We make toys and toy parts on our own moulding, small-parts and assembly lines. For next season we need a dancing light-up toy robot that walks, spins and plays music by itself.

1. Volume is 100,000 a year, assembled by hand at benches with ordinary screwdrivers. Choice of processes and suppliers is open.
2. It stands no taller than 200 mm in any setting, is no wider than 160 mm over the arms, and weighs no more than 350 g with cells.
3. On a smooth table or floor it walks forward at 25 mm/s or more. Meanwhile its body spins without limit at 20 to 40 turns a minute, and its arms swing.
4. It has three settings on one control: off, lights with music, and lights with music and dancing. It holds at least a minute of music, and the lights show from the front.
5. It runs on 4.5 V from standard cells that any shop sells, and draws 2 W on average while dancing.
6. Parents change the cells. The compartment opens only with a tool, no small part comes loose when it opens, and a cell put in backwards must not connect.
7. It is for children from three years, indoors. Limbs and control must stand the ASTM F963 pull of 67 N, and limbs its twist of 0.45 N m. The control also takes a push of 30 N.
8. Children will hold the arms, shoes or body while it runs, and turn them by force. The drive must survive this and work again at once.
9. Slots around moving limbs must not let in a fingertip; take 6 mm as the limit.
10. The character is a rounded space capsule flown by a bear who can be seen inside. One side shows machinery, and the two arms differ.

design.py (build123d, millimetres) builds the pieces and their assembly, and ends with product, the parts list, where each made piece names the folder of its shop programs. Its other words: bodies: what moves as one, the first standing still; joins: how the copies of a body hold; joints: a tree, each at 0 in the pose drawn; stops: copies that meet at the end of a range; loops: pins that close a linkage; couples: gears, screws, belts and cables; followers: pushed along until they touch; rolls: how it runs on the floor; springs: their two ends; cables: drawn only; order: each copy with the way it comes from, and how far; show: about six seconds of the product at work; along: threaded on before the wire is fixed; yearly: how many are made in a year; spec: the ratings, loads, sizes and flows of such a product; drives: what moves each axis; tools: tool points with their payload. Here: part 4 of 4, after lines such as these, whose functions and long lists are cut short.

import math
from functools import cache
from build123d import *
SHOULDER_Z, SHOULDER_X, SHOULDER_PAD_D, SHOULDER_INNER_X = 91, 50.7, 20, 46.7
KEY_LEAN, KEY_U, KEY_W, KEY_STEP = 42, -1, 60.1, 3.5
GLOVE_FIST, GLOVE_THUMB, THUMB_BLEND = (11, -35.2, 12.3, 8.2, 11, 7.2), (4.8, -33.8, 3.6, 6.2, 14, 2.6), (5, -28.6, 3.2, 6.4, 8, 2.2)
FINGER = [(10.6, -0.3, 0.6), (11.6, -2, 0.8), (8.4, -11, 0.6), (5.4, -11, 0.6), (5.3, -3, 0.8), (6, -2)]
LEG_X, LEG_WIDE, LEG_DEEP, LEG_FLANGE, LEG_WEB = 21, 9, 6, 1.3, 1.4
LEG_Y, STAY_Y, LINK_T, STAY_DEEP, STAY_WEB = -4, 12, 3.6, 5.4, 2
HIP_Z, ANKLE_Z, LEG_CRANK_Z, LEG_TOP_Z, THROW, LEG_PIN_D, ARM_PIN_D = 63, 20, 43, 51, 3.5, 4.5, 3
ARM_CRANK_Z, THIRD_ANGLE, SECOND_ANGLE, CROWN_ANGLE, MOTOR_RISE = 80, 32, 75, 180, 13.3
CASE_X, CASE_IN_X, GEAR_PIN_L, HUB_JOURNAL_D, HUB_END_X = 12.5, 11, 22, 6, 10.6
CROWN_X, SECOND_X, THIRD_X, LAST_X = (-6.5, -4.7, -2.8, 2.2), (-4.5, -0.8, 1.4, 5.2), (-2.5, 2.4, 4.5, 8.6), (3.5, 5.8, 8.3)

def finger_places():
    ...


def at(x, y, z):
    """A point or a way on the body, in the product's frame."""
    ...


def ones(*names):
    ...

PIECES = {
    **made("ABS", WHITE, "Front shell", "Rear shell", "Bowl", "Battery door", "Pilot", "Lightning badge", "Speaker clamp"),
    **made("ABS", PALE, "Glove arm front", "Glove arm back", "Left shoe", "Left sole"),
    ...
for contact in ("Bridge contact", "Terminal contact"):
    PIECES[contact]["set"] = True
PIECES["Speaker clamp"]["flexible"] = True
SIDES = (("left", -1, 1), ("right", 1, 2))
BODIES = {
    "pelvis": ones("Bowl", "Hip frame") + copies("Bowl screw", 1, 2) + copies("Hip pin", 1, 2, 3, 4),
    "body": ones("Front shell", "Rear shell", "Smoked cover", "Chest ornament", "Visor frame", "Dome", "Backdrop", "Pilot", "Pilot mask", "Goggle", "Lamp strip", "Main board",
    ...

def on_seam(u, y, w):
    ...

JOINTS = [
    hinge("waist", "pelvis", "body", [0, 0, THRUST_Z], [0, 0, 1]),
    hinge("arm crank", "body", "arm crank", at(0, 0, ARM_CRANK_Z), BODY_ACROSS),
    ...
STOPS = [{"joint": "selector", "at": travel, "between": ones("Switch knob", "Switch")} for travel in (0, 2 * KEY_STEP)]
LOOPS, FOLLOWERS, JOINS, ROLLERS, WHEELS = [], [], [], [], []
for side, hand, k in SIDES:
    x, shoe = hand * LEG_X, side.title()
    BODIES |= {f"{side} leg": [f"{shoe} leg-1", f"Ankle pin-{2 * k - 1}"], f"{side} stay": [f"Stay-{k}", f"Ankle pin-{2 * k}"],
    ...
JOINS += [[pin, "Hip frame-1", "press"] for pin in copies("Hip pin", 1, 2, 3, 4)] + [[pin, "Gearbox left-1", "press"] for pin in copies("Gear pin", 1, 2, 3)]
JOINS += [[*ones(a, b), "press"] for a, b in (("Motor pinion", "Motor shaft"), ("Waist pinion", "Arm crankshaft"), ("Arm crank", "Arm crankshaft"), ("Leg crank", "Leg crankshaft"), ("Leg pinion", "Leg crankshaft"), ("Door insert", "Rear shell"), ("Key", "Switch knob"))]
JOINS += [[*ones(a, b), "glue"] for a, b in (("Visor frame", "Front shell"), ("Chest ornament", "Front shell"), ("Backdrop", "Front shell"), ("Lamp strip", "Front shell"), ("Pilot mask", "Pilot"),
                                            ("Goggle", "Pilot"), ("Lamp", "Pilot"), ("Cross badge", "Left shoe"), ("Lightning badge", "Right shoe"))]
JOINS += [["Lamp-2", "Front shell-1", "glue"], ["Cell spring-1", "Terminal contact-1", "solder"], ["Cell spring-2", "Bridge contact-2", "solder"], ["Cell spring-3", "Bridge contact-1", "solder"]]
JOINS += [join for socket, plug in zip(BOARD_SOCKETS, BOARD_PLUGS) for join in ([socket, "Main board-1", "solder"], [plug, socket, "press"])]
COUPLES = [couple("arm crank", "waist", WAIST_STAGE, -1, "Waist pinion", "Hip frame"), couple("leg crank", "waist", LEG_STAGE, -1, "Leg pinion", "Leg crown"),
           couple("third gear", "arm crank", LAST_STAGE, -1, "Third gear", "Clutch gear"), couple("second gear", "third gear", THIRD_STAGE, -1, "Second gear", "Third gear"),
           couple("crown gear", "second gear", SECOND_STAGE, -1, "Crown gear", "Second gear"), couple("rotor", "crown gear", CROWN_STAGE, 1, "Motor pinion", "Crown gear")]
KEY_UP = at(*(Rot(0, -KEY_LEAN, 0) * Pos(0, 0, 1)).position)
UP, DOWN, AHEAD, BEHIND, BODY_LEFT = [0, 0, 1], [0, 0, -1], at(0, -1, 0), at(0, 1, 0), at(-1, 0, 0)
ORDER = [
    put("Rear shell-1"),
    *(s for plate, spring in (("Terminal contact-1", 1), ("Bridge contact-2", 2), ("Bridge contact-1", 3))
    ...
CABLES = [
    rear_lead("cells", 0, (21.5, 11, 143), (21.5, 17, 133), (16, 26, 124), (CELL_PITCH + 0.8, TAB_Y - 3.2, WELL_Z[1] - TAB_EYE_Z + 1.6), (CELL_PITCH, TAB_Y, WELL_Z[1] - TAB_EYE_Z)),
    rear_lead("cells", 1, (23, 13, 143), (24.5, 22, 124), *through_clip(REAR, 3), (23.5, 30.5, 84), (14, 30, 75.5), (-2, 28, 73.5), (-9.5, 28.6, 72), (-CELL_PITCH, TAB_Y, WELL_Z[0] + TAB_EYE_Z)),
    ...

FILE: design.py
CLAW_TIP = at(*(Pos(SHOULDER_X, 0, SHOULDER_Z) * finger_places()[0] * Pos(*FINGER[2][:2])).position)
# A child's abuse, as in ASTM F963 for ages from three: a pull of 67 N and a twist of 0.45 N m; and a push of 30 N
LOADS = [{"on": "Key-1", "newtons": 67, "way": KEY_UP, "at": at(*on_seam(KEY_U, 0, KEY_W))}, {"on": "Key-1", "newtons": 30, "way": BEHIND, "at": at(*on_seam(KEY_U, 0, KEY_W - 3))},
         {"on": "Claw finger-1", "newtons": 67, "way": DOWN, "at": CLAW_TIP}, {"on": "Right shoe-1", "newtons": 67, "way": DOWN, "at": [LEG_X, (LEG_Y + STAY_Y) / 2, ANKLE_Z]},
         *({"on": "Right shoe-1", "newtons": 67, "way": way, "at": [LEG_X, -30, 16]} for way in (DOWN, [0, 1, 0])),
         *({"joint": f"{side} shoulder", "newton_metres": 0.45} for side, _, _ in SIDES)]

product = {
    "name": "T-1 dancing light-up toy robot",
    "yearly": 100000,
    "pieces": PIECES,
    "bodies": BODIES,
    "joins": JOINS,
    "joints": JOINTS + ROLLERS,
    "stops": STOPS,
    "loops": LOOPS,
    "couples": COUPLES,
    "followers": FOLLOWERS,
    "springs": [{"copy": "Clutch spring-1", "from": ["arm crank", at(-HUB_END_X, 0, ARM_CRANK_Z)], "to": ["arm crank", at(LAST_X[0], 0, ARM_CRANK_Z)]}],
    # 1 mN m at 9000 rpm through 311:1 at 42 %; the clutch sets the peak. Arms and legs are geared to this one drive.
    "drives": [{"joint": "waist", "by": ones("Motor", "Motor shaft"), "rated": 0.13, "peak": 0.15, "speed": 174, "brake": False}],
    "tools": [{"on": "Glove arm front-1", "at": at(-SHOULDER_X - GLOVE_FIST[0], 0, SHOULDER_Z + GLOVE_FIST[1]), "payload_kg": 0},  # the hands carry nothing
              {"on": "Claw finger-1", "at": CLAW_TIP, "payload_kg": 0}],
    "rolls": {"along": [0, -1, 0], "wheels": WHEELS},
    "cables": CABLES,
    "order": ORDER,
    "show": [{"move": {"selector": KEY_STEP}, "seconds": 0.4}, {"light": True, "seconds": 0.6}, {"move": {"selector": 2 * KEY_STEP}, "seconds": 0.4},
             {"move": {"waist": 720, "roll": 145}, "seconds": 4.2, "steady": True}, {"move": {"selector": 0}, "seconds": 0.4}],
    "spec": {"grams": 260, "volts": 4.5, "watts": 2, "size": [146, None, 176], "loads": LOADS},
}
